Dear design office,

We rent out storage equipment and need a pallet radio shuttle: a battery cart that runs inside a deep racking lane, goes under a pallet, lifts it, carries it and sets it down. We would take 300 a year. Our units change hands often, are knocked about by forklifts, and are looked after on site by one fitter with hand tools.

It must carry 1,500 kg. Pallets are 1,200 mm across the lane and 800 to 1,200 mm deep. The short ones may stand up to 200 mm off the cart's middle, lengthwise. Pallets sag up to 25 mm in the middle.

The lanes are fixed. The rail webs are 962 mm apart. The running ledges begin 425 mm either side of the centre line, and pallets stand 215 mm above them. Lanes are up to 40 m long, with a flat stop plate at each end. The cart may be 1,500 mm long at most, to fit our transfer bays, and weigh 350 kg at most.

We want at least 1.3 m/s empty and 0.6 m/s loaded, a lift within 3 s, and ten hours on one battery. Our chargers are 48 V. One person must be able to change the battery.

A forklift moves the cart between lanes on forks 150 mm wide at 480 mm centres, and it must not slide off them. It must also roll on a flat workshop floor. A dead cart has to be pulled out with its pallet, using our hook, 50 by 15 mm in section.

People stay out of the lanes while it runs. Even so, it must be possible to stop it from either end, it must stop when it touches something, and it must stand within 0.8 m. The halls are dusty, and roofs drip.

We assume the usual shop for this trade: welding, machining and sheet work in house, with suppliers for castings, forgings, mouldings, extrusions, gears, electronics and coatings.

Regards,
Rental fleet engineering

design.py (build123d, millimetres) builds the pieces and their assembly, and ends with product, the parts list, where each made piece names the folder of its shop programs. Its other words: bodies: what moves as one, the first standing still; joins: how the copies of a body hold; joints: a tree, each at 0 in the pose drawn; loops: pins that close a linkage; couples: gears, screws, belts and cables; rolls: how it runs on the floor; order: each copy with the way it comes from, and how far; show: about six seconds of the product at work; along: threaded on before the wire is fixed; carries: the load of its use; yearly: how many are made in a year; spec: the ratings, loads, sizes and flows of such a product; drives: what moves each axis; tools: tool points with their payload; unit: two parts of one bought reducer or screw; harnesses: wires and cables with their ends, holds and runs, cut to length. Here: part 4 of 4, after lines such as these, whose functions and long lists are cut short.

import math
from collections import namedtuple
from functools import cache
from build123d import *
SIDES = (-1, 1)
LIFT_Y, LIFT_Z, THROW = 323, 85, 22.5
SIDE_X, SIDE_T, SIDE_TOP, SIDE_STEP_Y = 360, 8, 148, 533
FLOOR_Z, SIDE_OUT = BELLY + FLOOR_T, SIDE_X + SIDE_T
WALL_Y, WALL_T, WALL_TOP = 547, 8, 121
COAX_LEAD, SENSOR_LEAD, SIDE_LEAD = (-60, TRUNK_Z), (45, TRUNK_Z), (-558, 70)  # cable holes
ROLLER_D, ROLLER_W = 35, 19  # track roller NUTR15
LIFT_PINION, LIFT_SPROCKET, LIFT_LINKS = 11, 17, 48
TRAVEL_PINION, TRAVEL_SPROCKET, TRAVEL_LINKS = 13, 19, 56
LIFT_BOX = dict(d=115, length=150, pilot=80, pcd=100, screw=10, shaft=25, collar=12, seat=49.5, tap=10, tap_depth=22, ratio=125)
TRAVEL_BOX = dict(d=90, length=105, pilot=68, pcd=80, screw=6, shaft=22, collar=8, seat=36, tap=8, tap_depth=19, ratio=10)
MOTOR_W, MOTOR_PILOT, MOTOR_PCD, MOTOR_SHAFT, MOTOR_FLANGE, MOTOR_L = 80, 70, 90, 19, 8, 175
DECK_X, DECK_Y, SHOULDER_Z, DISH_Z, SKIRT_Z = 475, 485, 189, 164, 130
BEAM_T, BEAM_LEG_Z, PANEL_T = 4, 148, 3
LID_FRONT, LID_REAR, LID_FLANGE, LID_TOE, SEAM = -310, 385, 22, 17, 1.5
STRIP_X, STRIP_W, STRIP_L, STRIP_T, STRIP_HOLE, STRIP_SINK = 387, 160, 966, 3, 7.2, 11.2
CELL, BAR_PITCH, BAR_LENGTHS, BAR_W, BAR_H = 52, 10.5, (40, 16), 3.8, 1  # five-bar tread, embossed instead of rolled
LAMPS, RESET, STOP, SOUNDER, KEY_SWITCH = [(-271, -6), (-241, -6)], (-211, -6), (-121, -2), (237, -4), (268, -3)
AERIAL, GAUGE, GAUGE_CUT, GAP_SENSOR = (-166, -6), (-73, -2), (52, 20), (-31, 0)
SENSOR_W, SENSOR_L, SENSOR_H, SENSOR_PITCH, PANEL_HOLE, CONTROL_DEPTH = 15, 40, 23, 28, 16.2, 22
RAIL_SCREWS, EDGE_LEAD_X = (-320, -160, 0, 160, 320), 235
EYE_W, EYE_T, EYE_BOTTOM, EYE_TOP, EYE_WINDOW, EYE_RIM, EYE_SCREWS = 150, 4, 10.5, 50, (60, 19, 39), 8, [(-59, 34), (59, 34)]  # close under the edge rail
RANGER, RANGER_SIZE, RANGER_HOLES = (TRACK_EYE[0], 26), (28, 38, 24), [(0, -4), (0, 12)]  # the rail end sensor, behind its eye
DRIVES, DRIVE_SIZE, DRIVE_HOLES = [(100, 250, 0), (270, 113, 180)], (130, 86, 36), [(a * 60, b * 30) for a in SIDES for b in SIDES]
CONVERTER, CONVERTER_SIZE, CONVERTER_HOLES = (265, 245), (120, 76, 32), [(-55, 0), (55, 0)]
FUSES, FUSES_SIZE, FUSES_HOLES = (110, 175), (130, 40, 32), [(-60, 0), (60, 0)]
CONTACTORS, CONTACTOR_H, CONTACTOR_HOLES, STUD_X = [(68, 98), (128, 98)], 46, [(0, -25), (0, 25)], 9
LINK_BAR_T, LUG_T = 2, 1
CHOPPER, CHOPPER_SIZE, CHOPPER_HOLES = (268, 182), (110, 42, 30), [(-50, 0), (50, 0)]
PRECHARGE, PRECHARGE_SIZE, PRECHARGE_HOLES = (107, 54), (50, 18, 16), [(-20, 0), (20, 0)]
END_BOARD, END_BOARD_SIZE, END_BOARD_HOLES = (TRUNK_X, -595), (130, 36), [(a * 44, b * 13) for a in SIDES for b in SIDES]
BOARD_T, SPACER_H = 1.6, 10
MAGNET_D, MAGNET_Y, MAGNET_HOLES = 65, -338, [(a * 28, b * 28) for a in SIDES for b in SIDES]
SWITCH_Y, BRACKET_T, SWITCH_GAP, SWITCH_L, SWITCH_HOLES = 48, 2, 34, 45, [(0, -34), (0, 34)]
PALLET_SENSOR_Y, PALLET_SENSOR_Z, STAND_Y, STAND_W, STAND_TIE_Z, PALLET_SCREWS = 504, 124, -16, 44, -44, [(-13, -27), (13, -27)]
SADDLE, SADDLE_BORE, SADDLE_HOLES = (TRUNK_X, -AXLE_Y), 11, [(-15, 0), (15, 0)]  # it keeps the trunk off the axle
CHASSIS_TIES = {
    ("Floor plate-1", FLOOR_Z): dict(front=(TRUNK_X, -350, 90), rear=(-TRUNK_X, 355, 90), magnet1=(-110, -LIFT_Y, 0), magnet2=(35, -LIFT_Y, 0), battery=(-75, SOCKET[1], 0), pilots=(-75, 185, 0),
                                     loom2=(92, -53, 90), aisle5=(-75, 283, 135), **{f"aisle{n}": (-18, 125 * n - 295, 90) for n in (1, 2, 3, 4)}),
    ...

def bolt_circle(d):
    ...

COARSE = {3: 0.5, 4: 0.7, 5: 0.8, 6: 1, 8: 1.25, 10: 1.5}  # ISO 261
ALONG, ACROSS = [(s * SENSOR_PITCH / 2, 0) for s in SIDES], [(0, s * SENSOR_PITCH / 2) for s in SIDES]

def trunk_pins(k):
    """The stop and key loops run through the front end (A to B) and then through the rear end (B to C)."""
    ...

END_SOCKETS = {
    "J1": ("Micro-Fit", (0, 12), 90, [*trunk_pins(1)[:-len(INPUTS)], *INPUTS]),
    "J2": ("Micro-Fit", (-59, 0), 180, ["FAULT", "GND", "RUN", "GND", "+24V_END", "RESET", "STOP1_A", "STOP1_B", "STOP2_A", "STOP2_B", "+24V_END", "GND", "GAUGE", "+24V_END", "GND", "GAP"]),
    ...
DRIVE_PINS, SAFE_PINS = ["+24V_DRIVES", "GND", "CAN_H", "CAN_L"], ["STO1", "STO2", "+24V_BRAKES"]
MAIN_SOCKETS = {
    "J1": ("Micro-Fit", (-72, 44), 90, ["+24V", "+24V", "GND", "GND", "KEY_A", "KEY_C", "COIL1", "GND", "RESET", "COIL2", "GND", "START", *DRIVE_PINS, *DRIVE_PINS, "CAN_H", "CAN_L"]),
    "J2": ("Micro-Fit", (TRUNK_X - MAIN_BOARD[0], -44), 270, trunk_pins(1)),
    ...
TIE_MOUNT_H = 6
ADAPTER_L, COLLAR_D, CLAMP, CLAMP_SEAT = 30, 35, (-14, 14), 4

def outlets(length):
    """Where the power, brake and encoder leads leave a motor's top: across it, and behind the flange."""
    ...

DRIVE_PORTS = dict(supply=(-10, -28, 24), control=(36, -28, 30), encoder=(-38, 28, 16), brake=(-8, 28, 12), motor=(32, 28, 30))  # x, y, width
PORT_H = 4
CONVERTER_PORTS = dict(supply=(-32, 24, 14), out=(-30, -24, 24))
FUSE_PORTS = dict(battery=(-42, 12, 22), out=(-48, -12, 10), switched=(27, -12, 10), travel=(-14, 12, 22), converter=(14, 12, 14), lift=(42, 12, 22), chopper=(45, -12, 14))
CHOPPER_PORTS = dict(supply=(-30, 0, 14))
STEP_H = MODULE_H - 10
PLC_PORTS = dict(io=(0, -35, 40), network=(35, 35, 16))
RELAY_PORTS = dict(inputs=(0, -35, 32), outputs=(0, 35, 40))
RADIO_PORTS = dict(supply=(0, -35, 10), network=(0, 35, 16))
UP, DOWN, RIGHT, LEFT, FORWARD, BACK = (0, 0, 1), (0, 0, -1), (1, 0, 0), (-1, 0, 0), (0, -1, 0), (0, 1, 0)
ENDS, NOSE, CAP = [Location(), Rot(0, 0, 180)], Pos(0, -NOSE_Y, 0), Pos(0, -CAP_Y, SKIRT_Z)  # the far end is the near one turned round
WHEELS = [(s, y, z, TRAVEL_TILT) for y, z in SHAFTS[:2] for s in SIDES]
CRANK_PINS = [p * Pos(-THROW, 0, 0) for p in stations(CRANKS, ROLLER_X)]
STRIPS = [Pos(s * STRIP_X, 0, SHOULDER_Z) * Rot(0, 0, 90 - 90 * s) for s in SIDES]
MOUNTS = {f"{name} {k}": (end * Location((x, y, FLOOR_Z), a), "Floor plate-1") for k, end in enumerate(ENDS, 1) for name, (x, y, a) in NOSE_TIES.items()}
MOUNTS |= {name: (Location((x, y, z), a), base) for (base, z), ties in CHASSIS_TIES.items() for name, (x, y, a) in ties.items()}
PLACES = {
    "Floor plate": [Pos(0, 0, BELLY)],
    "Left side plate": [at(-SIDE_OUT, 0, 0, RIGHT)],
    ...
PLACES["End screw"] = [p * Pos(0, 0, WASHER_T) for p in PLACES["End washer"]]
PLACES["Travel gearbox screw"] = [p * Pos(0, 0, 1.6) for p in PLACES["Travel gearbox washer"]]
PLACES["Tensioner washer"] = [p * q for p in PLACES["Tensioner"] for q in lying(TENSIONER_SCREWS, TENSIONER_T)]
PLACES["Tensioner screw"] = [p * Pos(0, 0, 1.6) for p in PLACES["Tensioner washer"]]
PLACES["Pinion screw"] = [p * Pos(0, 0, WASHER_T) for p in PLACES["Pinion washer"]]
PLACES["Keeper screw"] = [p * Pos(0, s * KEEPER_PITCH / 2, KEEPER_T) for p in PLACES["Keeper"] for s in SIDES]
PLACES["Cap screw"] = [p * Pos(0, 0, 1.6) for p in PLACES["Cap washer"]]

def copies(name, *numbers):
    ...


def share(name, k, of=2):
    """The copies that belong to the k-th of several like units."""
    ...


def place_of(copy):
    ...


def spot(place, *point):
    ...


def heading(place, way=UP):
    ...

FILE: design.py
def put(names, travel=40, way=UP):
    """Steps that bring these copies in, each from the given way in its own coordinates."""
    steps = {}
    for copy in copies(names) if isinstance(names, str) else names:
        steps.setdefault(tuple(heading(place_of(copy), way)), []).append(copy)
    return [{"put": some, "from": list(come), "travel": travel} for come, some in steps.items()]


def unit(name, first, steps, way, travel):
    """A sub-assembly, built on the bench and then fitted."""
    return [{"group": name, "steps": [{"put": first}, *steps]}, {"put": ["@" + name], "from": list(way), "travel": travel}]


def joined(how, some, others):
    return [[a, others[k * len(others) // len(some)], how] for k, a in enumerate(some)]


def made(material, finish, *names):
    return {name: {"folder": name.lower().replace(" ", "_"), "material": material, "finish": finish} for name in names}


def standard(size, *names, finish="zinc steel"):
    return {name: {"bought": size, "finish": finish} for name in names}


def bought(what, finish, grams, material="steel", threads=()):
    return {"bought": what, "finish": finish, "grams": grams, "material": material, **({"threads": list(threads)} if threads else {})}


def thread(d, z0, z1, spots=((0, 0),), male=False, pitch=None):
    return [{"male": male, "d": d, "pitch": pitch or COARSE[d], "from": [x, y, z0], "to": [x, y, z1]} for x, y in spots]


def gearmotor(axis, box, newton_metres, box_grams, output=""):
    gearbox = f"planetary gearbox size {box['d']}, {box['ratio']}:1, {newton_metres} N m and twice that briefly, with {output}lip seals and clamping hub"
    motor = "brushless servo motor 80 frame, 48 V 750 W 3000 rpm, with 24 V spring brake 3.2 N m with hand release, 17-bit absolute RS-485 encoder, and 6 mm hexagon in the rotor's rear end behind a screw plug"
    tip, back = box["collar"] + box["seat"], -box["length"]
    return {f"{axis} gearbox": bought(gearbox, "blackened steel", round(0.62 * box_grams), threads=thread(box["screw"], 0, -16, bolt_circle(box["pcd"])) + thread(6, back, back + 15, bolt_circle(MOTOR_PCD))),
            f"{axis} gearbox output": bought(gearbox, "steel", round(0.38 * box_grams) - 280, threads=thread(box["tap"], tip, tip - box["tap_depth"])),
            f"{axis} gearbox input": bought(gearbox, "steel", 280, threads=[{**thread(4, 0, 0)[0], "from": [CLAMP[0], 0.75, CLAMP[1]], "to": [CLAMP[0], 12, CLAMP[1]]}]),
            f"{axis} motor": bought(motor, "#24282e paint", 2750, "aluminium"),
            f"{axis} rotor": bought(motor, "steel", 950)}


YELLOW, BLACK, S235, S355 = "#f7ac0a paint", "#2b2b29 paint", "mild steel S235", "structural steel S355"
NECK, SENSOR_THREADS = thread(16, 0, -9, male=True, pitch=1), thread(3, 0, 6, ALONG)
PRESS_ON_TYRE = "press-on tyre 140x50, bore 110, cast NDI polyurethane 92 Shore A bonded to a steel band, 800 kg at 3 km/h"
PIECES = {
    **made(S355, YELLOW, "Left side plate", "Right side plate", "Buffer stay"),
    **made(S235, YELLOW, "Floor plate", "End wall", "Cross member", "Belly plate", "Side guard", "End frame", "Cheek", "Tow anchor"),
    **made(S235, BLACK, "Ledge", "Cap bracket", "Apron", "Left wheel house", "Right wheel house"),
    **made(S355, BLACK, "Left lift beam", "Right lift beam", "Mid tie", "End tie", "Cap rib"),
    **made("wear steel 450 HB", BLACK, "Lift web"),
    **made("aluminium 5052-H32", "#4a4a48 paint", "Front panel", "Rear panel", "Lid"),
    **made("ABS", "#222220 plastic", "End cap"),
    **made("PC", "clear", "Sensor pane"),
    **made("aluminium 5052-H32", "aluminium", "Chequer strip", "Drive plate", "Control plate", "Lid pull"),
    **made("aluminium 6063-T6", "aluminium", "Edge rail"),
    **made(S355, "zinc steel", "Left corner bracket", "Right corner bracket"),  # S355MC, which bends at a radius of one thickness
    **made(S235, "zinc steel", "Tow eye", "Eye rim", "Keeper", "End washer", "Tensioner"),
    **made("galvanised steel DX51D", "zinc steel", "Lamp tray", "Key tray", "Sensor plate", "Battery tray", "Switch bracket", "Sensor bracket", "Cable bridge"),
    **made("stainless steel 304", "stainless steel", "Fascia", "Cheek shim"),
    **made("alloy steel 42CrMo4", "steel", "Axle", "Lift shaft", "Guide pin"),
    **made("alloy steel 42CrMo4", "blackened steel", "Crank", "Crank cap"),
    **made("steel C45", "blackened steel", "Bearing housing", "Guide block", "Lift pinion", "Lift sprocket", "Dished sprocket", "Travel pinion", "Travel sprocket"),
    **made("steel C45", "zinc steel", "Wheel hub"),
    **made("free-cutting steel 11SMnPb30", "zinc steel", "Wheel cap", "Long spacer", "Crank spacer", "Short spacer", "Roller spacer", "Guard post", "Pinion spacer"),
    **made("phosphor bronze", "bronze", "Guide bush"),
    **made("acetal (POM)", "#e4e4e0 plastic", "Guide roller", "Chain shoe"),
    **made("foam", "black rubber", "Tray dam"),
    **made("rubber NBR", "black rubber", "Fork pad"),
    **made("copper", "copper", "Link bar"),
    **made("FR4", "green", "Interface board", "End board"),
    **gearmotor("Travel", TRAVEL_BOX, 45, 3600),
    **gearmotor("Lift", LIFT_BOX, 260, 9500, "its output on taper rollers for 6 kN radial and 400 N m tilting, "),
    **standard("ISO4762 M4x10", "Unit screw", "Tilt sensor screw"),
    **standard("ISO4762 M4x12", "Clamp screw"),
    **standard("ISO4762 M5x10", "Flange screw"),
    **standard("ISO4762 M5x12", "Plate screw"),
    **standard("ISO4762 M6x12", "Housing screw", "Tensioner screw"),
    **standard("ISO4762 M6x16", "Post screw"),
    **standard("ISO4762 M6x20", "Motor screw", "Keeper screw"),
    **standard("ISO4762 M8x10", "Flag screw"),
    **standard("ISO4762 M8x16", "Cheek screw"),
    **standard("ISO4762 M8x20", "Block screw"),
    **standard("ISO4762 M10x20", "Lift gearbox screw", "Pinion screw"),
    **standard("ISO7380 M3x6", "Sensor screw", "Pallet sensor screw", "Board screw"),
    **standard("ISO7380 M3x8", "Aerial screw"),
    **standard("ISO7380 M4x6", "DIN rail screw"),
    **standard("ISO7380 M4x8", "Fascia screw", "Tray screw"),
    **standard("ISO7380 M4x10", "Shoe screw", "Rail sensor screw"),
    **standard("ISO7380 M5x8", "Floor screw", "Belly screw", "Wheel house screw", "Rail screw", "Bracket screw", "Sensor plate screw", "Saddle screw"),
    **standard("ISO7380 M5x10", "Panel screw"),
    **standard("ISO7380 M6x12", "Guard screw", "Crank pin screw", "Cap screw", "Corner screw"),
    **standard("ISO7380 M8x16", "End screw", "Eye screw"),
    **standard("ISO10642 M5x10", "Strip screw", finish="blackened steel"),
    **standard("ISO10642 M10x25", "Wheel screw"),
    **standard("ISO10642 M8x20", "Crank screw"),
    **standard("ISO4017 M6x20", "Travel gearbox screw"),
    **standard("ISO7089 M6", "Cap washer", "Tensioner washer", "Travel gearbox washer"),
    **standard("ISO4032 M4", "Pane nut"),
    **standard("ISO4032 M5", "Stud nut"),
    **standard("ISO4035 M12x1", "Switch nut"),
    **standard("ISO7040 M8", "Roller nut"),
    **standard("ISO7040 M10", "Buffer nut"),
    **standard("CLINCH M3", "Aerial nut"),
    **standard("CLINCH M4", "Fascia nut"),
    **standard("CLINCH M5", "Strip nut", "Ledge nut", "Rail nut"),
    **standard("CLINCH M6", "Belly nut", "Corner nut", "Lid nut", "Bracket nut"),
    **standard("STANDOFF M4x14", "Short standoff"),
    **standard("BEARING 6000", "Roller bearing outer ring", "Roller bearing inner ring", finish="steel"),
    "Bearing outer ring": bought("sealed ball bearing 6207-2RS C3 35x72x17", "steel", 190),
    "Bearing inner ring": bought("sealed ball bearing 6207-2RS C3 35x72x17", "steel", 100),
    "Track roller outer ring": bought("track roller bearing NUTR15 15x35x19", "steel", 70),
    "Track roller inner ring": bought("track roller bearing NUTR15 15x35x19", "steel", 30),
    "Crank pin shim": bought("shim washer DIN 988 17x24x1", "steel", 2),
    "Crank pin washer": bought("large washer ISO 7093 M6", "zinc steel", 3),
    "Pinion washer": bought("thick washer DIN 6340 M10", "blackened steel", 16),
    "Shoulder screw": bought("shoulder screw ISO 7379 10x40", "zinc steel", 38, threads=thread(8, -40, -53, male=True)),
    "Key": bought("parallel key DIN 6885 A 10x8x28", "steel", 16),
    "Crank key": bought("parallel key DIN 6885 AB 8x7x25", "steel", 11),
    "Tyre": bought(PRESS_ON_TYRE, "#7d5f48 plastic", 250, "TPU"),
    "Tyre band": bought(PRESS_ON_TYRE, "steel", 710),
    "Travel chain": bought(f"roller chain ISO 606 08B-1, {TRAVEL_LINKS} links", "blackened steel", 490),
    **{name: bought(f"roller chain ISO 606 12B-1, {LIFT_LINKS} links", "blackened steel", 1100) for name in ("Lift chain", "Rear lift chain")},
    "Member grommet": bought("rubber grommet for a 22 mm hole in 5 mm plate", "black rubber", 3, "rubber"),
    "Wall grommet": bought("rubber grommet for a 22 mm hole in 8 mm plate", "black rubber", 1, "rubber"),
    "Small grommet": bought("rubber grommet for a 10 mm hole in 8 mm plate", "black rubber", 1, "rubber"),
    "Edge grommet": bought("rubber grommet for a 10 mm hole in 5 mm plate", "black rubber", 1, "rubber"),
    "Buffer": bought("rubber buffer 50x35 with M10 stud", "#38342f rubber", 130, "rubber", thread(10, 0, -20, male=True)),
    "Safety edge": bought("clip-in rubber safety edge 692 long, 8.2 kohm, with lead", "#3c3c3c rubber", 380, "rubber"),
    "Lid lock": bought("coin-slot panel fastener M6, head 28", "chrome", 22, threads=thread(6, 0, -12, male=True)),
    "Fault lamp": bought("red flashing LED panel lamp 16 mm, 24 V 0.4 W", "#d81e26 plastic", 10, "PC", NECK),
    "Run lamp": bought("yellow LED panel lamp 16 mm, 24 V 0.4 W", "#f2d40e plastic", 10, "PC", NECK),
    "Reset button": bought("push button 16 mm, 24 V 1 A", "#9fd4ee plastic", 14, "PC", NECK),
    "Emergency stop": bought("emergency stop button 16 mm, 2 NC, 24 V 1 A", "#ee2a28 plastic", 24, "PA6", NECK),
    "Sounder": bought("panel buzzer 16 mm, 24 V 0.5 W", "black plastic", 12, "ABS", NECK),
    "Key switch": bought("on-off key switch 16 mm, 60 V 1 A", "chrome", 35, "zinc", NECK),
    "Panel nut": bought("panel nut M16x1", "nickel", 3, "brass", thread(16, 0, 3, pitch=1)),
    "Battery gauge": bought("snap-in battery gauge 24 V 0.3 W", "#26282a plastic", 25, "PA6"),
    "Aerial": bought("Wi-Fi panel aerial 2.4/5 GHz with SMA socket", "#d8dcde plastic", 12, "ABS"),
    "Gap sensor": bought("flat photoelectric sensor 24 V 0.5 W PNP", "#c8182c plastic", 20, "ABS", SENSOR_THREADS),
    "Pallet edge sensor": bought("photoelectric sensor 24 V 0.5 W PNP, range 0.6 m", "#55595a plastic", 28, "ABS", SENSOR_THREADS),
    "Pallet sensor": bought("photoelectric sensor 24 V 0.5 W PNP, range 0.3 m", "#55595a plastic", 28, "ABS", SENSOR_THREADS),
    "Laser sensor": bought("laser distance sensor 24 V 1 W, IO-Link, 0.03 to 10 m", "#16305e plastic", 32, "ABS", SENSOR_THREADS),
    "Rail end sensor": bought("coaxial laser distance sensor 24 V 1 W, IO-Link, 0.05 to 50 m on reflective tape", "#9c1c1c plastic", 45, "ABS", thread(4, 0, 8, RANGER_HOLES)),
    "Rating plate": bought("self-adhesive aluminium rating plate 76x20", "aluminium", 2, "aluminium"),
    "Blanking plug": bought("rubber blanking grommet for a 10 mm hole in 3 mm sheet", "#f7ac0a rubber", 1, "rubber"),
    "Lift switch": bought("inductive proximity sensor M12x1, 24 V 0.3 W PNP, 4 mm", "nickel", 28, "brass", thread(12, 0, 5 - SWITCH_L, male=True, pitch=1)),
    "Tilt sensor": bought("tilt sensor 24 V 0.5 W", "#d96a14 plastic", 70, "PA6"),
    "Battery": bought("LiFePO4 battery pack 48 V 40 Ah with BMS protection, thermistor and blind-mating plug", "#3a4654 paint", 17000, "aluminium"),
    "Battery socket": bought("floating blind-mating battery socket 80 V 80 A, two poles and two pilots", "#1c1c1c plastic", 240, "PA6"),
    "Fork magnet": bought("flanged permanent holding magnet 65 mm, released by 24 V 8 W", "zinc steel", 800),
    "Servo drive": bought("servo drive 48 V 20 A, 60 A peak, CANopen, two-channel STO, brake output with its own supply pin", "#33383e paint", 520, "aluminium"),
    "Brake chopper": bought("brake chopper with resistor, clamps at 57 V, 40 W, 1000 W peak", "aluminium", 260, "aluminium"),
    "Precharge resistor": bought("aluminium-housed resistor 22 ohm 25 W with leads", "brass", 20, "aluminium"),
    "Converter": bought("DC/DC converter 48 V to 24 V 120 W with remote on-off", "aluminium", 450, "aluminium"),
    "Fuse block": bought("fuse and distribution block 58 V, fuses 30 A and 5 A", "#70757a plastic", 260, "PA6"),
    "Contactor": bought("DC contactor 80 V 50 A, coil 24 V 3 W, with coil suppressor and mirror contact", "#1c1c1c plastic", 140, "PA6", thread(5, CONTACTOR_H, CONTACTOR_H + 9, [(s * STUD_X, 0) for s in SIDES], True)),
    "DIN rail": bought("top-hat rail EN 60715 35x7.5, 216 long", "zinc steel", 75),
    "PLC": bought("compact PLC 24 V 8 W, 32 I/O, four IO-Link master ports, Ethernet and CANopen, with rail clip", "#5a6470 plastic", 420, "PA6"),

    "Safety relay": bought("two-channel safety relay 24 V 3 W with inputs for two safety edges, four safety contacts and one that closes 0.5 s later, with rail clip", "#f0c800 plastic", 240, "PA6"),
    "Radio": bought("industrial Wi-Fi client 24 V 4 W, with rail clip", "#2e5f6e plastic", 160, "PA6"),
    "Board spacer": bought("hexagon spacer M3x10, male and female", "brass", 2, "brass", thread(3, 0, -4.5, male=True) + thread(3, SPACER_H, SPACER_H - 7)),
    "Tie mount": bought("self-adhesive cable tie mount 19x19", "#e8e8e0 plastic", 1, "PA6"),
    "Cable saddle": bought("two-hole cable saddle for 11 mm", "#e8e8e0 plastic", 2, "PA6"),
}


def shaft_body(n, shaft, *more):
    """What turns with the n-th shaft."""
    return [shaft, *share("Bearing inner ring", n, 4), *[c for some in more for c in some]]


def all_of(*names, k=1, of=1):
    return [c for name in names for c in share(name, k, of)]


WHEEL_PARTS = ("Wheel hub", "Tyre", "Tyre band", "Wheel cap", "Wheel screw")
CRANK_PARTS = ("Crank", "Crank key", "Crank cap", "Crank screw", "Crank pin shim", "Track roller inner ring", "Crank pin washer", "Crank pin screw")
FOUR = (1, 2, 3, 4)
BODIES = {
    "chassis": ["Floor plate-1"],
    "front axle": shaft_body(1, "Axle-1", all_of(*WHEEL_PARTS, k=1, of=2), copies("Key", 1, 2), copies("Long spacer", 1, 2)),
    "rear axle": shaft_body(2, "Axle-2", all_of(*WHEEL_PARTS, k=2, of=2), copies("Key", 3, 4, 5), ["Long spacer-3", "Short spacer-1", "Travel sprocket-1"]),
    "travel pinion": ["Travel gearbox output-1", "Travel pinion-1", "Pinion spacer-1", "End washer-1", "End screw-1"],
    "travel rotor": ["Travel rotor-1", "Travel gearbox input-1", "Clamp screw-1"],
    "front lift shaft": shaft_body(3, "Lift shaft-1", all_of(*CRANK_PARTS, k=1, of=2), ["Key-6", "Key-7", "Crank spacer-1", "Lift sprocket-1", "Flag screw-1"]),
    "rear lift shaft": shaft_body(4, "Lift shaft-2", all_of(*CRANK_PARTS, k=2, of=2), ["Key-8", "Key-9", "Crank spacer-2", "Dished sprocket-1"]),
    "lift pinions": ["Lift gearbox output-1", *copies("Lift pinion"), "Pinion washer-1", "Pinion screw-1"],
    "lift rotor": ["Lift rotor-1", "Lift gearbox input-1", "Clamp screw-2"],
    "deck": all_of("Right lift beam", "Left lift beam", "Lift web", "Keeper", "Keeper screw", "Mid tie", "End tie", "Ledge", "Cap bracket", "Cap rib", "Apron", "Guide bush", "Front panel", "Rear panel",
                   "Panel screw", "Lid", "Lid pull", "Lid lock", "End cap", "Cap washer", "Cap screw", "Chequer strip", "Strip screw",
                   "Strip nut", "Ledge nut", "Lid nut", "Bracket nut") + all_of("Guide block", "Block screw", k=2, of=2),
    **{f"track roller {n}": [f"Track roller outer ring-{n}"] for n in FOUR},
    **{f"guide roller {n}": all_of("Guide roller", "Roller bearing outer ring", k=n, of=4) for n in FOUR},
}


def hinge(name, moves=None, on="chassis", axis=RIGHT, **more):
    return {"name": name, "type": "hinge", "on": on, "moves": moves or name, "at": spot(place_of(BODIES[moves or name][0])), "axis": list(axis), **more}


JOINTS = [
    hinge("travel", "rear axle"), hinge("front axle"), hinge("travel pinion"), hinge("travel rotor"),
    # The cranks have no stops: the range is that between the two lift switches
    hinge("lift", "front lift shaft", range=[0, 180]), hinge("rear lift shaft"), hinge("lift pinions"), hinge("lift rotor"),
    {"name": "deck", "type": "slide", "on": "chassis", "moves": "deck", "at": spot(PLACES["Guide bush"][0]), "axis": list(UP), "range": [0, 2 * THROW]},
    *[hinge(f"track roller {n}", on="front lift shaft" if n < 3 else "rear lift shaft") for n in FOUR],
    *[hinge(f"guide roller {n}", axis=UP) for n in FOUR],
]

SIDE_PLATES, BEAMS, TIES = ["Left side plate-1", "Right side plate-1"], ["Right lift beam-1", "Left lift beam-1"], all_of("Mid tie", "End tie")
TRAYS = ["Lamp tray-1", "Key tray-1", "Lamp tray-2", "Key tray-2"]
MOUNTS_ON = {base: [c for c, (_, on) in zip(copies("Tie mount"), MOUNTS.values()) if on == base] for base, _ in CHASSIS_TIES}
CLINCHED = {"Belly nut": "Belly plate", "Corner nut": "End frame", "Fascia nut": "End frame", "Rail nut": "End frame", "Aerial nut": "Lamp tray", "Ledge nut": "Ledge", "Lid nut": "Ledge", "Bracket nut": "Cap bracket"}
# Screws that have no lock nut carry a nylon locking patch, which no join names
JOINS = [
    # MAG fillet welds, stitched on the long seams
    *[[a, b, "weld"] for a in all_of("End wall", "Cross member") for b in ["Floor plate-1", *SIDE_PLATES]],
    *joined("weld", SIDE_PLATES + copies("Tow anchor"), ["Floor plate-1"]), *joined("weld", copies("Cheek"), copies("End frame")),
    *joined("weld", copies("Buffer stay"), SIDE_PLATES + SIDE_PLATES[::-1]), *joined("weld", copies("Eye rim"), copies("Tow eye")),
    *joined("weld", copies("Lift web"), BEAMS), *[[a, b, "weld"] for a in TIES for b in BEAMS + copies("Lift web")],
    *joined("weld", copies("Ledge"), copies("Mid tie")), *joined("weld", copies("Cap bracket"), copies("End tie")), *joined("weld", copies("Apron"), copies("Cap bracket")),
    *joined("weld", copies("Cap rib"), copies("End tie")), *joined("weld", copies("Cap rib"), copies("Cap bracket")),
    *joined("press", copies("Bearing inner ring"), all_of("Axle", "Lift shaft")), *joined("press", copies("Crank"), copies("Lift shaft")),
    *joined("press", copies("Roller bearing outer ring"), copies("Guide roller")), *[[a, b, "press"] for a, b in zip(all_of("Guide pin", "Guide bush"), copies("Guide block"))],
    *[pair for name, base in CLINCHED.items() for pair in joined("press", copies(name), copies(base))], *joined("press", copies("Strip nut"), BEAMS[::-1]),
    *joined("press", copies("Short standoff"), TRAYS),
    *joined("press", copies("Tyre band"), copies("Wheel hub")),
    *[[f"{axis} gearbox input-1", f"{axis} rotor-1", "clamp"] for axis in ("Travel", "Lift")],
    *joined("snap", copies("Safety edge"), copies("Edge rail")), *joined("snap", copies("Battery gauge"), copies("Lamp tray")),
    *joined("snap", all_of("PLC", "Safety relay", "Radio"), ["DIN rail-1"]),
    *joined("glue", copies("Fork pad"), ["Floor plate-1"]), *[[c, base, "glue"] for base, some in MOUNTS_ON.items() for c in some], ["Lid pull-1", "Lid-1", "glue"],
    *joined("glue", copies("Cheek shim"), copies("Cheek")), *joined("glue", copies("Sensor pane"), copies("Fascia")), ["Rating plate-1", "End frame-1", "glue"],
    *joined("glue", copies("Tray dam"), TRAYS),
    ["Battery-1", "Battery tray-1", "rests"],
]


def fit_housings(side):
    return [step for n in range(1 + (side > 0), 9, 2) for step in
            unit(f"bearing unit {n}", [f"Bearing housing-{n}"], put(all_of("Bearing outer ring", "Bearing inner ring", k=n, of=8), 25, DOWN), (side, 0, 0), 110) + put(share("Housing screw", n, 8))]


def fit_gearmotor(k, axis, side):
    bench = [{"put": all_of(f"{axis} gearbox", f"{axis} gearbox output", f"{axis} gearbox input")}, *put([f"Clamp screw-{k}"], 70),
             *put(all_of(f"{axis} motor", f"{axis} rotor"), 50, DOWN), *put(share("Motor screw", k), 200)]
    return [{"group": f"{axis} gearmotor", "steps": bench}, {"put": [f"@{axis} gearmotor"], "path": [[-side * 62, 0, 0], [0, 0, 200]]}]


def fit_end_frame(k):
    of, out = lambda *names: all_of(*names, k=k, of=2), heading(ENDS[k - 1], FORWARD)
    eye = unit(f"eye {k}", of("Tow eye"), put(of("Eye rim")), out, 60)
    bench = [*put(of("Cheek"), 90, RIGHT), *put(of("Cheek shim"), 90, RIGHT), *put(of("Corner nut", "Fascia nut", "Rail nut"), 6), *put(of("Edge rail")), *put(of("Rail screw")), *put(of("Edge grommet", "Blanking plug"), 15),
             *put(of("Safety edge"))]
    return unit(f"end module {k}", of("End frame"), bench, out, 90) + eye + put(of("Eye screw")) + put(of("Cheek screw"), 60)


def fit_corner(n):
    k, of = (n + 1) // 2, lambda *names: all_of(*names, k=n, of=4)
    bearing = lambda j: all_of("Roller bearing outer ring", "Roller bearing inner ring", k=j, of=8)
    upper, middle, lower = of("Roller spacer")
    roller = unit(f"roller {n}", of("Guide roller"), [*put(bearing(2 * n), 20, DOWN), *put([middle]), *put(bearing(2 * n - 1), 20)], DOWN, 80)
    bench = [*put(of("Buffer")), *put(of("Buffer nut"), 80), *put(of("Shoulder screw"), 60), *put([upper], 80, DOWN), roller[1], *put([lower], 50, DOWN), *put(of("Roller nut"))]
    (hand, side), end = ("Left", -1) if n % 2 else ("Right", 1), 3 - 2 * k
    return [roller[0], {"group": f"corner {n}", "steps": [{"put": [f"{hand} corner bracket-{k}"]}, *bench]},
            {"put": [f"@corner {n}"], "path": [[0, -2 * end, 3], [90 * side * end, 0, 0]]}]


def fit_fascia(k):
    of, out = lambda *names: all_of(*names, k=k, of=2), heading(PLACES["Fascia"][k - 1])
    nuts, posts, dams, under = of("Panel nut"), of("Short standoff"), of("Tray dam"), [-v for v in out]
    trays = [unit(f"lamps {k}", of("Lamp tray"), [*put(posts[:2], way=DOWN), *put(of("Aerial nut"), 6), *put(dams[:1]),
                                                  *put(of("Fault lamp", "Run lamp", "Reset button", "Emergency stop", "Aerial", "Battery gauge", "Gap sensor")),
                                                  *put(nuts[:4] + of("Sensor screw")[:2] + of("Aerial screw"))], under, 50),
             unit(f"key {k}", of("Key tray"), [*put(posts[2:], way=DOWN), *put(dams[1:]), *put(of("Sounder", "Key switch")), *put(nuts[4:])], under, 50)]
    bench = [*[t[1] for t in trays], *put(of("Sensor pane"), way=DOWN), *put(of("Tray screw")), *put(of("Pane nut"))]
    return [*[t[0] for t in trays], *unit(f"fascia {k}", of("Fascia"), bench, out, 70), *put(of("Fascia screw"))]


def fit_sensors(k):
    """They stand on the chassis, and are plugged in while the nose is still open."""
    of = lambda *names: all_of(*names, k=k, of=2)
    return [*put(of("Rail end sensor"), 70, LEFT), *put(of("Rail sensor screw"), 20),
            *unit(f"nose sensors {k}", of("Sensor plate"), put(of("Pallet edge sensor", "Laser sensor")) + put(of("Sensor screw")[2:], 7), UP, 90), *put(of("Sensor plate screw")),
            *unit(f"deck sensor {k}", of("Sensor bracket"), put(of("Pallet sensor")) + put(of("Pallet sensor screw")), UP, 130), *put(of("Bracket screw"), 130)]


ORDER = [
    # chassis, on trestles; it is coated once the welds are done
    {"put": ["Floor plate-1"]}, *put(SIDE_PLATES, 150, BACK), *put("End wall", 150, BACK), *put("Cross member", 150, FORWARD), *put("Buffer stay", way=RIGHT), *put("Tow anchor", 30, BACK),
    *put("Fork pad", 10, DOWN), *put(all_of("Member grommet", "Wall grommet", "Small grommet"), 15), *put("Guard post"), *put("Post screw"),
    *put(all_of("Fork magnet", "Battery socket", "Switch bracket", "Cable saddle") + MOUNTS_ON["Floor plate-1"] + MOUNTS_ON["Cross member-1"], 160),
    *put(all_of("Flange screw", "Saddle screw"), 160), *put(copies("Floor screw", 5, 6), 160),
    *put("Lift switch", 30, DOWN), *put(copies("Switch nut", 1, 3)), *put(copies("Switch nut", 2, 4), 20),
    # shafts and gearmotors
    *fit_housings(-1), *put("Axle", 950),
    *[step for n in FOUR for step in unit(f"guide {n}", [f"Guide block-{n}"], put([f"Guide pin-{n}"]), UP, 150)],
    *[{"put": share("Block screw", n, 4), "path": [[0, -s * 58, 0], [0, 0, 160]]} for n, s in zip((1, 2), SIDES)],
    *put(["Lift shaft-2"], 950), *unit("flagged shaft", ["Lift shaft-1"], put("Flag screw"), RIGHT, 950), *fit_housings(1),
    *fit_gearmotor(1, "Travel", -1), *put("Travel gearbox washer"), *put("Travel gearbox screw"), *fit_gearmotor(2, "Lift", 1), *put("Lift gearbox screw"),
    # chains, cranks and wheels
    *put(all_of("Long spacer", "Crank spacer", "Short spacer"), 100), *put(copies("Key", 5), 90, RIGHT),
    *[{"put": copies("Key", n, n + 2), "path": [[0, 0, way * 6], [70, 0, 0]]} for n, way in ((6, 1), (7, -1))],
    *put("Travel sprocket", 100, DOWN), *put(["Lift sprocket-1", "Dished sprocket-1", "Travel pinion-1", "Lift pinion-1"], 110), *put(["Lift pinion-2"], 100),
    *put("Pinion spacer"), *put(["End washer-1", "Pinion washer-1"]), *put(["End screw-1", "Pinion screw-1"]),
    *[step for k in (1, 2) for step in unit(f"chain tensioner {k}", [f"Tensioner-{k}"], put([f"Chain shoe-{k}"], way=BACK) + put(share("Shoe screw", k)), RIGHT, 110)],
    *put("Tensioner washer"), *put("Tensioner screw"),
    {"put": all_of("Travel chain", "Lift chain", "Rear lift chain"), "in_place": "opened"},
    *put(copies("Key", *FOUR), 90, RIGHT), *put("Crank key"), *put("Crank", 60), *put("Crank cap"), *put("Crank screw"), *put("Crank pin shim"),
    *[step for n in FOUR for step in put(all_of("Track roller inner ring", "Track roller outer ring", k=n, of=4))], *put("Crank pin washer"), *put("Crank pin screw"),
    *[{"put": [f"{hand} wheel house-{k}"], "path": [[0, 0, -5], [130 * side * (3 - 2 * k), 0, 0]]} for hand, side in (("Left", -1), ("Right", 1)) for k in (1, 2)],
    *put("Wheel house screw", 12),
    *[step for n, (side, *_) in zip(FOUR, WHEELS) for step in unit(f"wheel {n}", [f"Wheel hub-{n}"], put([f"Tyre-{n}", f"Tyre band-{n}"], 60), (side, 0, 0), 60)],
    *put("Wheel cap"), *put("Wheel screw"),
    # electrics
    *put("Cable bridge", 160), *put(copies("Floor screw", 7, 8), 160), *put(MOUNTS_ON["Cable bridge-1"] + MOUNTS_ON["Lift motor-1"] + MOUNTS_ON["Lift gearbox-1"]),
    *unit("power unit", ["Drive plate-1"], [*put(all_of("Servo drive", "Converter", "Fuse block", "Contactor", "Brake chopper", "Precharge resistor") + MOUNTS_ON["Drive plate-1"], 70),
                                            *put("Unit screw", 70), *put("Link bar"), *put("Stud nut")], UP, 170),
    *unit("control unit", ["Control plate-1"], [*put(all_of("DIN rail", "Tilt sensor") + share("Board spacer", 1) + MOUNTS_ON["Control plate-1"]),
                                                *put(all_of("DIN rail screw", "Tilt sensor screw", "Interface board")), *put(share("Board screw", 1)), *put(all_of("PLC", "Safety relay", "Radio"))], UP, 170),
    *put("Plate screw", 160), *put("Battery tray", 160), *put(copies("Floor screw", *FOUR), 160),
    *put(share("Board spacer", 2), 160), *put("End board", 160), *put(share("Board screw", 2), 160), *fit_sensors(1), *fit_sensors(2),
    # ends
    *fit_end_frame(1), *fit_end_frame(2), *[step for n in FOUR for step in fit_corner(n)], *put("Corner screw", 70), *fit_fascia(1), *fit_fascia(2),
    *put("Rating plate", 60),
    # guards and deck
    *put("Side guard", 60), *put(copies("Guard screw", 1, 2, 5, 6)),
    *unit("deck frame", BEAMS[:1], [*put(["Lift web-1"], 80, FORWARD), *put(TIES, 160, FORWARD), *put(["Lift web-2"]), *put(BEAMS[1:], 80), *put("Ledge", 50), *put("Cap bracket", 80),
                                    *put("Cap rib", 40, BACK), *put("Apron", 60, FORWARD),
                                    *put(all_of("Strip nut", "Ledge nut", "Lid nut", "Bracket nut"), 6),  # clinched before welding
                                    *put(share("Guide block", 2), 100, DOWN), *put("Guide bush", 100, DOWN),
                                    *[{"put": share("Block screw", n, 4), "path": [[0, s * 24, 0], [0, 0, -80]]} for n, s in zip((3, 4), SIDES)]], UP, 160),
    *put(copies("End washer")[1:]), *put(copies("End screw")[1:]), *put("Keeper", 15), *put("Keeper screw", 25),
    *[step for k in (1, 2) for step in unit(f"belly {k}", [f"Belly plate-{k}"], put(share("Belly nut", k), 6), DOWN, 40)], *put("Belly screw", 12),
    *put(copies("Guard screw", 3, 4, 7, 8)),
    *put(all_of("Front panel", "Rear panel")), *put("Panel screw"), *put("End cap", 80), *put("Cap washer", 100), *put("Cap screw", 100), *put("Chequer strip"), *put("Strip screw"),
    *put("Battery", 180),
    {"group": "hatch", "steps": [{"put": ["Lid-1"]}, *put("Lid pull", way=DOWN)]},
    {"put": ["@hatch"], "turn": {"at": [0, LID_REAR, DISH_Z - PANEL_T], "axis": list(RIGHT), "angle": -3}, "path": [[0, -16, 1], [0, 0, 80]]},
    *put("Lid lock"),
]

# ---------------------------------------------------------------- wiring
# 48 V, 30 A fuse: battery, its socket, fuse block, both contactors in series, then the two servo drives (20 A; they never run together) and the brake chopper.
#   Contactor 1 closes first and charges the drives through 22 ohm across contactor 2 (2.4 A, Precharge leads), which closes 0.5 s later.
#   The chopper (Chopper feed) burns what the motors give back while the battery is cut off or full: 690 J a lowering, 500 J a loaded stop.
# 48 V, 5 A fuse: ahead of the contactors to the converter, which runs when both key switches are on.
# 24 V, 5 A: converter to the interface board by the Bay loom, and there through three 2 A fuses:
#   +24V_DRIVES, 1.1 A: drive logic (Bay loom, with CAN from the PLC to both drives and the battery's BMS), and the safety relay's contacts,
#     which pass it on as STO1, STO2 and +24V_BRAKES, the brakes' only supply (Relay outputs, Bay loom);
#   +24V_LOGIC, 0.9 A: PLC (PLC ribbon), safety relay and contactor coils (Relay outputs, Bay loom), radio (Radio supply);
#   +24V_FIELD, 1 A: lift switches, tilt sensor and fork magnets (their leads), and each end board (Trunk), which has a 0.5 A fuse.
# Each motor, brake and absolute encoder has its own lead to its drive: drive 1 travels, drive 2 lifts.
# Lamps, reset, stop, gauge and gap sensor (Lamp loom), sounder and key (Key loom) and the other sensors (their leads) plug into their end board.
# Both stops (two channels) and both safety edges reach the safety relay (Relay inputs). With no software in the way it takes the torque off both drives (STO), cuts the brakes' supply and opens both contactors.
# It restarts by a reset button, through the contactors' mirror contacts.
# The four lasers send their ranges by IO-Link, each on its signal core, to a master port of the PLC.
# Each rail end sensor ranges level to the stop plate at its end of the lane, and the encoder counts the way between.
# If the leading sensor has no echo in the lane's last 5 m, or disagrees there with the encoder, the cart creeps at 0.1 m/s.
CUT = {  # free lengths between plugs, ties and breakouts, in the order of the runs
    "Contactor feed": [66], "Contactor return": [66], "Drive feed 1": [59], "Drive feed 2": [180], "Converter feed": [180], "Battery lead": [59, 180],
    "Travel motor lead": [193, 190], "Travel brake lead": [115, 145], "Travel encoder lead": [75, 125], "Lift motor lead": [145], "Lift brake lead": [140, 115],
    "Lift encoder lead": [100, 205], "PLC ribbon": [75], "Relay inputs": [105], "Relay outputs": [215], "Radio supply": [130], "Network lead": [120],
    "Tilt sensor lead": [95], "Magnet lead 1": [105, 150, 59], "Magnet lead 2": [66], "Lift switch lead 1": [71, 135], "Lift switch lead 2": [100],
    "Bay loom": [59, 80, 170, 100, 90, 110, 115, 85, 90, 145, 90, 75, 60, 135], "Trunk 1": [55, 110, 125, 125, 170, 160, 225],
    "Trunk 2": [100, 130, 130, 130, 105, 105, 105, 125, 90, 100, 110, 120, 160, 225], "Lamp loom": [90, 44, 50, 95, 31, 65, 55, 36, 33, 31, 31],
    "Key loom": [20, 65, 50], "Safety edge lead": [115], "Pallet sensor lead": [68, 145], "Rail sensor lead": [145, 152, 152, 130], "Edge sensor lead": [130],
    "Laser lead": [115], "Precharge lead": [60], "Chopper feed": [110],
}
COLOURS = {"+": "red", "GND": "blue", "0V": "black", "CAN_H": "yellow", "CAN_L": "green", "STO": "orange", "KEY": "violet", "COIL": "brown", "BUMPER": "grey", "": "white"}
MAIN, THREADED = "Interface board-1", {"fitted_in_place": True}
PLATES_IN, BOARDS_IN, SENSORS_IN = [copies(name)[-1] for name in ("Plate screw", "Board screw", "Bracket screw")]


def terminal(copy, by, point, out=UP, row=RIGHT, **more):
    place = place_of(copy)
    return {"on": copy, "by": by, "at": spot(place, *point), "out": heading(place, out), "row": heading(place, row), **more}


def port(copy, name, by, **more):
    table, h = {"Servo drive": (DRIVE_PORTS, DRIVE_SIZE[2]), "Converter": (CONVERTER_PORTS, CONVERTER_SIZE[2]), "Fuse block": (FUSE_PORTS, FUSES_SIZE[2]),
                "Brake chopper": (CHOPPER_PORTS, CHOPPER_SIZE[2]), "PLC": (PLC_PORTS, STEP_H), "Safety relay": (RELAY_PORTS, STEP_H), "Radio": (RADIO_PORTS, STEP_H)}[copy[:-2]]
    return terminal(copy, by, (*table[name][:2], h + PORT_H), **more)


def plug(board, ref, **more):
    return {"board": board, "ref": ref, "keyed": "by label and by the lead's reach", **more}


def wire(net, start, end, size, amps):
    return [net, start, end, f"{size} {next(c for k, c in COLOURS.items() if net.startswith(k))}", amps]


def fan(nets, **ends):
    """Wires from a board plug's pins, in turn, to ends given as (pins, size, amps)."""
    goals = [(f"{end}.{n + 1}", *rating) for end, (count, *rating) in ends.items() for n in range(count)]
    return [wire(net, f"board.{n}", *goal) for n, (net, goal) in enumerate(zip(nets, goals), 1)]


def harness(name, after, ends, runs, d=4, breakouts=None, cover=None, **conductors):
    """A run names ends, tie mounts and breakouts, with points between them; the first is d across and has the cover."""
    lengths, holds, laid = iter(CUT.get(name) or CUT.get(name[:-2]) or [0] * 40), dict(breakouts or {}), []
    for run in runs:
        laid.append([])
        for k, stop in enumerate(run):
            laid[-1] += [stop, next(lengths)] if isinstance(stop, str) and k < len(run) - 1 else [stop]
            if isinstance(stop, str) and stop in MOUNTS and stop not in holds:
                place = MOUNTS[stop][0]
                holds[stop] = {"tie": copies("Tie mount")[list(MOUNTS).index(stop)], "at": spot(place, 0, 0, TIE_MOUNT_H + (d if run is runs[0] else 3.6) / 2), "along": heading(place, RIGHT)}
    if cover:
        laid[0] = {"via": laid[0], "cover": cover}
    return {"name": name, "after": after, "ends": ends, "holds": holds, "runs": laid, **conductors}


def lead(name, after, start, end, via=(), d=4, **more):
    return harness(name, after, {"a": start, "b": end}, [["a", *via, "b"]], d, **more)


def singles(nets, size, amps):
    return [wire(net, f"a.{n}", f"b.{n}", size, amps) for n, net in enumerate(nets, 1)]


def cable(nets, mm2, amps, kind="cable", **more):
    colours = ["brown", "blue", "black", "white", "grey", "pink"]
    return [{"kind": f"{len(nets)}x{mm2} {kind}", "from": "a", "to": "b", "cores": [[net, str(n + 1), str(n + 1), colours[n], amps] for n, net in enumerate(nets)], **more}]


def unit_lead(name, after, start, board, ref, via=(), amps=0.05, ties=None, **more):
    """The cable that a sensor or magnet comes with, cut to length and plugged into a board."""
    nets = (MAIN_SOCKETS if board == MAIN else END_SOCKETS)[ref][3]
    return lead(name, after, start, plug(board, ref, **more), via, 3.6, breakouts=ties, cables=cable(nets, 0.14, amps))


def power_leads():
    block = lambda name, pitch=10: port("Fuse block-1", name, "ferrule", pitch=pitch)
    stud = lambda k, side, over=0, out=BACK: terminal(f"Contactor-{k}", "ring M5", (side * STUD_X, 0, CONTACTOR_H + over), out, UP)
    resistor = lambda side: terminal("Precharge resistor-1", "lead", (side * 10, 0, PRECHARGE_SIZE[2]))
    heavy = lambda *nets: singles(nets, "6 mm2", 20)
    return [lead("Contactor feed", "Link bar-1", block("out"), stud(1, -1), wires=heavy("+48V_FUSED")),
            lead("Contactor return", "Link bar-1", block("switched"), stud(2, 1), wires=heavy("+48V_SWITCHED")),
            *[lead(f"Drive feed {k}", "Link bar-1", block(axis), port(f"Servo drive-{k}", "supply", "ferrule", pitch=10), wires=heavy("+48V_SWITCHED", "0V"))
              for k, axis in ((1, "travel"), (2, "lift"))],
            lead("Precharge lead 1", "Link bar-1", resistor(-1), stud(1, 1, LINK_BAR_T, FORWARD), wires=singles(["+48V_LINK"], "1.5 mm2", 2.4)),
            lead("Precharge lead 2", "Link bar-1", resistor(1), stud(2, 1, LUG_T, FORWARD), wires=singles(["+48V_SWITCHED"], "1.5 mm2", 2.4)),
            lead("Chopper feed", "Link bar-1", block("chopper", 7), port("Brake chopper-1", "supply", "ferrule", pitch=7), wires=singles(["+48V_SWITCHED", "0V"], "4 mm2", 10)),
            lead("Converter feed", "Link bar-1", block("converter", 6), port("Converter-1", "supply", "pluggable 5.08 2"), wires=singles(["+48V_AUX", "0V"], "1 mm2", 2.8)),
            lead("Battery lead", PLATES_IN, terminal("Battery socket-1", "lead", (35, 0, 22), RIGHT, BACK, pitch=10), block("battery"), ["battery", [0, 160, 75]], 8.4,
                 wires=heavy("+48V", "0V"))]


def motor_leads(k, axis, ways):
    drive, tie = f"Servo drive-{k}", lambda name: [mount for mount in MOUNTS if mount == f"{axis} {name}"]
    power, brake, encoder = [terminal(f"{axis} motor-1", "lead", (MOTOR_W / 2 + 6, y + 7 * out[1], 9 * out[2] - back), out, UP if out[1] else BACK)
                             for (y, back), out in zip(outlets(MOTOR_L), ways)]
    phases = [[f"{axis}_{phase}".upper(), f"a.{n}", f"b.{n}", f"4 mm2 {colour}", 20 if k == 2 else 16] for n, (phase, colour) in enumerate(zip("UVW", ("brown", "black", "grey")), 1)]
    serial = cable([f"ENCODER{k}_{net}" for net in ("5V", "0V", "DATA_P", "DATA_N")], 0.14, 0.1, "screened twisted-pair cable")
    serial[0]["cores"].append([f"ENCODER{k}_SCREEN", "5", "5", "grey", 0])  # the screen's drain wire
    return [lead(f"{axis} motor lead", PLATES_IN, {**power, "pitch": 4.4}, port(drive, "motor", "ferrule", pitch=9), tie("motor"), 8.8, wires=phases),
            lead(f"{axis} brake lead", PLATES_IN, brake, port(drive, "brake", "pluggable 3.81 2"), tie("brake"), cables=cable([f"BRAKE{k}_PLUS", f"BRAKE{k}_MINUS"], 0.25, 0.46)),
            lead(f"{axis} encoder lead", PLATES_IN, encoder, port(drive, "encoder", "Micro-Fit 2x3"), tie("encoder"), cables=serial)]


def control_leads():
    pins, bench = lambda ref: MAIN_SOCKETS[ref][3], "Radio-1"
    magnet = lambda k: terminal(f"Fork magnet-{k}", "lead", ((3 - 2 * k) * MAGNET_D / 2, 0, 15), (3 - 2 * k, 0, 0), BACK)
    switch = lambda k: terminal(f"Lift switch-{k}", "lead", (0, 0, -SWITCH_L), DOWN)
    return [lead("PLC ribbon", bench, plug(MAIN, "J4", exit=list(BACK)), port("PLC-1", "io", "IDC 26", exit=list(FORWARD)),
                 cables=[{"kind": "ribbon 26-way", "from": "a", "to": "b", "cores": [[net, str(n), str(n), "grey", 0.17] for n, net in enumerate(pins("J4"), 1)]}]),
            lead("Relay inputs", bench, plug(MAIN, "J5"), port("Safety relay-1", "inputs", "pluggable 3.81 8"), wires=singles(pins("J5"), "AWG24", 0.05)),
            lead("Relay outputs", bench, plug(MAIN, "J6"), port("Safety relay-1", "outputs", "pluggable 3.81 10"), [[255, -160, 130]], cover="ties", wires=singles(pins("J6"), "AWG24", 0.4)),
            lead("Radio supply", bench, plug(MAIN, "J7"), port("Radio-1", "supply", "pluggable 3.81 2"), wires=singles(pins("J7"), "AWG24", 0.2)),
            lead("Network lead", bench, port("PLC-1", "network", "RJ45"), port("Radio-1", "network", "RJ45"), cables=[{"kind": "Cat6 slim patch cable", "d": 3.8, "from": "a", "to": "b"}]),
            unit_lead("Tilt sensor lead", bench, terminal("Tilt sensor-1", "lead", (0, 0, 22)), MAIN, "J12"),
            unit_lead("Magnet lead 1", PLATES_IN, magnet(1), MAIN, "J8", ["magnet1", "magnet2"], 0.33),
            unit_lead("Magnet lead 2", PLATES_IN, magnet(2), MAIN, "J9", amps=0.33),
            unit_lead("Lift switch lead 1", PLATES_IN, switch(1), MAIN, "J10", ["switch", [94, -345, 48]]),
            unit_lead("Lift switch lead 2", PLATES_IN, switch(2), MAIN, "J11")]


def bay_loom():
    ends = {"board": plug(MAIN, "J1"), "safe": plug(MAIN, "J13"), "converter": port("Converter-1", "out", "pluggable 3.81 6"), "bms": terminal("Battery socket-1", "lead", (15, 18, 15), BACK),
            **{f"k{k}": terminal(f"Contactor-{k}", "lead", (19, 0, 18), RIGHT, UP) for k in (1, 2)},
            **{f"drive{k}": port(f"Servo drive-{k}", "control", "pluggable 3.81 7", keyed="by the branch's reach") for k in (1, 2)}}
    runs = [["board", "loom1", "loom2", [134, 10, 33], "bay1", "bay2", "converter"], ["bay2", "drive1"], ["bay1", "drive2"], ["bay1", "coils", "edge", [-18, 165, 48], "pilots", "bms"], ["coils", "k1"], ["coils", "k2"],
            ["safe", "loom1"]]
    wires = fan(MAIN_SOCKETS["J1"][3], converter=(6, "AWG20", 1.4), k1=(3, "AWG24", 0.13), k2=(3, "AWG24", 0.13), drive1=(4, "AWG24", 0.55), drive2=(4, "AWG24", 0.55), bms=(2, "AWG24", 0.05))
    wires += [wire(net, f"safe.{n + len(SAFE_PINS) * (k - 1)}", f"drive{k}.{n + len(DRIVE_PINS)}", "AWG24", 0.46 if "BRAKES" in net else 0.02)
              for k in (1, 2) for n, net in enumerate(SAFE_PINS, 1)]
    bus = [w for w in wires if w[0].startswith("CAN")]
    pairs = [{"kind": "2x0.22 twisted pair", "d": 2.8, "from": "board", "to": end,
              "cores": [[net, a.split(".")[1], b.split(".")[1], COLOURS[net], 0.05] for net, a, b, *_ in bus if b.startswith(end)]} for end in ("drive1", "drive2", "bms")]
    wires = [*[w for w in wires if w not in bus], wire("MIRROR", "k1.4", "k2.4", "AWG24", 0.05)]
    return harness("Bay loom", PLATES_IN, ends, runs, 10.8, cover="braid", wires=wires, cables=pairs)


def trunk(k):
    """The loom from the interface board to an end board, with the coax from the radio to that end's aerial."""
    ends = {"a": plug(MAIN, f"J{k + 1}"), "b": plug(f"End board-{k}", "J1", **THREADED), "aerial": terminal(f"Aerial-{k}", "SMA", (0, 0, 0), DOWN),
            "radio": terminal("Radio-1", "SMA", (24 - 16 * k, -45, 48 - 12 * k), FORWARD, keyed="either aerial may take either socket")}
    way, coax = (["front"], ["coax1", [205, -297, 36], "front"]) if k == 1 else (["aisle1", "aisle2", "aisle3", "aisle4", "aisle5", "rear"], ["coax2", "coax3", "coax4", "aisle2"])
    runs = [["a", *way, f"member {k}", spot(ENDS[k - 1], *SADDLE, FLOOR_Z + SADDLE_BORE / 2), "b"], ["radio", *coax],
            [f"member {k}", f"wall {k}", spot(ENDS[k - 1], COAX_LEAD[0], WALL_T / 2 - WALL_Y, COAX_LEAD[1]), "aerial"]]
    nets = [a if a == b else f"{a}>{b}" for a, b in zip(trunk_pins(k), END_SOCKETS["J1"][3])]
    return harness(f"Trunk {k}", BOARDS_IN, ends, runs, 8.8, cover="braid", wires=singles(nets, "AWG24", 0.15), cables=[{"kind": "coax RG174", "d": 2.8, "from": "radio", "to": "aerial"}])


def end_looms(k):
    board, here = f"End board-{k}", lambda *point: spot(ENDS[k - 1], *point)
    lugs = lambda name, depth=CONTROL_DEPTH: terminal(f"{name}-{k}", "solder", (0, 0, -depth), DOWN, pitch=3)
    tail = lambda name: terminal(f"{name}-{k}", "lead", (0, 0, 0), DOWN)
    fork = lambda x: {"at": spot(PLACES["Fascia"][k - 1], x, -14, -54), "along": heading(ENDS[k - 1], RIGHT)}
    lamps = dict(gap=tail("Gap sensor"), gauge=lugs("Battery gauge", 18), stop=lugs("Emergency stop"), reset=lugs("Reset button"), run=lugs("Run lamp"), fault=lugs("Fault lamp"))
    forks = {f"to {name}": fork(x + 20) for name, (x, _) in zip(lamps, (GAP_SENSOR, GAUGE, STOP, RESET, LAMPS[1]))}
    thin = lambda pins: (pins, "AWG24", 0.05)
    stand = {"tie": f"Sensor bracket-{k}", "at": spot(PLACES["Sensor bracket"][k - 1], STAND_W / 2 + 2, STAND_Y - 3, STAND_TIE_Z), "along": list(UP)}
    return [harness(f"Lamp loom {k}", BOARDS_IN, {"board": plug(board, "J2", **THREADED), **lamps}, [["board", *forks, "fault"], *[[f, f[3:]] for f in forks]], breakouts=forks,
                    wires=fan(END_SOCKETS["J2"][3], fault=thin(2), run=thin(2), reset=thin(2), stop=thin(4), gauge=thin(3), gap=thin(3))),
            harness(f"Key loom {k}", BOARDS_IN, {"board": plug(board, "J3"), "sounder": lugs("Sounder"), "key": lugs("Key switch")}, [["board", "fork", "key"], ["fork", "sounder"]],
                    breakouts={"fork": {"at": here(SOUNDER[0] - 5, END_BOARD[1], 42), "along": heading(ENDS[k - 1], RIGHT)}}, wires=fan(END_SOCKETS["J3"][3], sounder=thin(2), key=thin(2))),
            unit_lead(f"Safety edge lead {k}", BOARDS_IN, terminal(f"Safety edge-{k}", "lead", (EDGE_LEAD_X, 0, 5.5), DOWN), board, "J4", **THREADED),
            unit_lead(f"Pallet sensor lead {k}", SENSORS_IN, terminal(f"Pallet sensor-{k}", "lead", (SENSOR_L / 2, 0, 8), RIGHT, BACK), board, "J5",
                      ["stand", here(SENSOR_LEAD[0], WALL_T / 2 - WALL_Y, SENSOR_LEAD[1])], ties={"stand": stand}),
            unit_lead(f"Rail sensor lead {k}", SENSORS_IN, terminal(f"Rail end sensor-{k}", "lead", (0, RANGER_SIZE[1] / 2, RANGER_SIZE[2] / 2), BACK), board, "J6",
                      [here(-SIDE_X - SIDE_T / 2, *SIDE_LEAD), *[f"nose{n} {k}" for n in (1, 2, 3)]], **THREADED),
            unit_lead(f"Edge sensor lead {k}", SENSORS_IN, tail("Pallet edge sensor"), board, "J7", **THREADED),
            unit_lead(f"Laser lead {k}", SENSORS_IN, tail("Laser sensor"), board, "J8", **THREADED)]


HARNESSES = [*power_leads(), *motor_leads(1, "Travel", [DOWN] * 3), *motor_leads(2, "Lift", [FORWARD, UP, UP]),
             *control_leads(), bay_loom(), trunk(1), trunk(2), *end_looms(1), *end_looms(2)]

TRAVEL_RATIO = TRAVEL_BOX["ratio"] * TRAVEL_SPROCKET / TRAVEL_PINION
LIFT_RATIO = LIFT_BOX["ratio"] * LIFT_SPROCKET / LIFT_PINION
MOTOR_TORQUE = 2.39  # N m
TRAVEL_TORQUE, LIFT_TORQUE = round(MOTOR_TORQUE * 0.94 * TRAVEL_RATIO), round(MOTOR_TORQUE * 0.87 * LIFT_RATIO)  # with the share that gearbox and chain pass
MOTOR_SPEED, PAYLOAD = 3000 * 6, 1500  # degrees a second; kg

product = {
    "name": "Pallet radio shuttle",
    "yearly": 300,
    "pieces": PIECES,
    "bodies": BODIES,
    "joins": JOINS,
    "joints": JOINTS,
    "loops": [{"between": ["deck", "track roller 2"], "type": "slot", "along": list(BACK), "at": spot(CRANK_PINS[1], 0, 0, ROLLER_W / 2), "axis": list(RIGHT)}],
    "couples": [
        {"follows": "travel pinion", "drive": "travel", "ratio": TRAVEL_SPROCKET / TRAVEL_PINION, "between": ["Travel pinion-1", "Travel sprocket-1"], "belt": "Travel chain-1"},
        {"follows": "travel rotor", "drive": "travel pinion", "ratio": TRAVEL_BOX["ratio"], "between": ["Travel gearbox input-1", "Travel gearbox output-1"], "unit": True},
        {"follows": "lift pinions", "drive": "lift", "ratio": LIFT_SPROCKET / LIFT_PINION, "between": ["Lift pinion-1", "Lift sprocket-1"], "belt": "Lift chain-1"},
        {"follows": "rear lift shaft", "drive": "lift pinions", "ratio": LIFT_PINION / LIFT_SPROCKET, "between": ["Dished sprocket-1", "Lift pinion-2"], "belt": "Rear lift chain-1"},
        {"follows": "lift rotor", "drive": "lift pinions", "ratio": LIFT_BOX["ratio"], "between": ["Lift gearbox input-1", "Lift gearbox output-1"], "unit": True},
    ],
    "rolls": {"along": list(BACK), "wheels": [["front axle", "Tyre-1"], ["front axle", "Tyre-2"], ["travel", "Tyre-3"], ["travel", "Tyre-4"]], "driven_by": "travel"},
    # Both peaks are held under the motor's threefold torque, for the gearboxes. Loaded, rolling takes 25 N m and a start at 0.3 m/s2 takes 62 for 2.5 s.
    "drives": [
        {"joint": "travel", "by": ["Travel motor-1", "Travel rotor-1"], "rated": TRAVEL_TORQUE, "peak": round(2.7 * TRAVEL_TORQUE),
         "speed": round(MOTOR_SPEED / TRAVEL_RATIO), "brake": True},
        {"joint": "lift", "by": ["Lift motor-1", "Lift rotor-1"], "rated": LIFT_TORQUE, "peak": 2 * LIFT_TORQUE,
         "speed": round(MOTOR_SPEED / LIFT_RATIO), "brake": True},
    ],
    "tools": [{"on": f"Chequer strip-{k}", "at": spot(STRIPS[k - 1], 0, 0, STRIP_T + BAR_H), "payload_kg": PAYLOAD / 2} for k in (1, 2)],
    "carries": [{"on": copies("Chequer strip"), "newtons": round(PAYLOAD * 9.81)}],
    "order": ORDER,
    "harnesses": HARNESSES,
    "show": [{"move": {"travel": 360}, "seconds": 1}, {"move": {"lift": 180}, "seconds": 2}, {"move": {"travel": -360}, "seconds": 1.5},
             {"move": {"lift": 0}, "seconds": 2}, {"move": {"travel": 0}, "seconds": 1}],
    "spec": {"size": [956, 1340, 193], "grams": 285000, "volts": 48, "run_hours": 10,
             "work": [{"drive": "lift", "by": "motor", "out": "deck", "travel": 2 * THROW, "newtons": round(PAYLOAD * 9.81), "rated": 1000 * LIFT_TORQUE}],
             # A loaded cart that meets the end stop at 0.1 m/s; a loaded cart towed with its brake shut.
             "loads": [{"on": "Right corner bracket-1", "newtons": 1900, "way": list(BACK), "at": spot(PLACES["Buffer"][1])},
                       {"on": "Eye rim-1", "newtons": 1100, "way": list(FORWARD), "at": spot(PLACES["Eye rim"][0], 0, EYE_WINDOW[1] - EYE_RIM / 2, 0)}]},
}
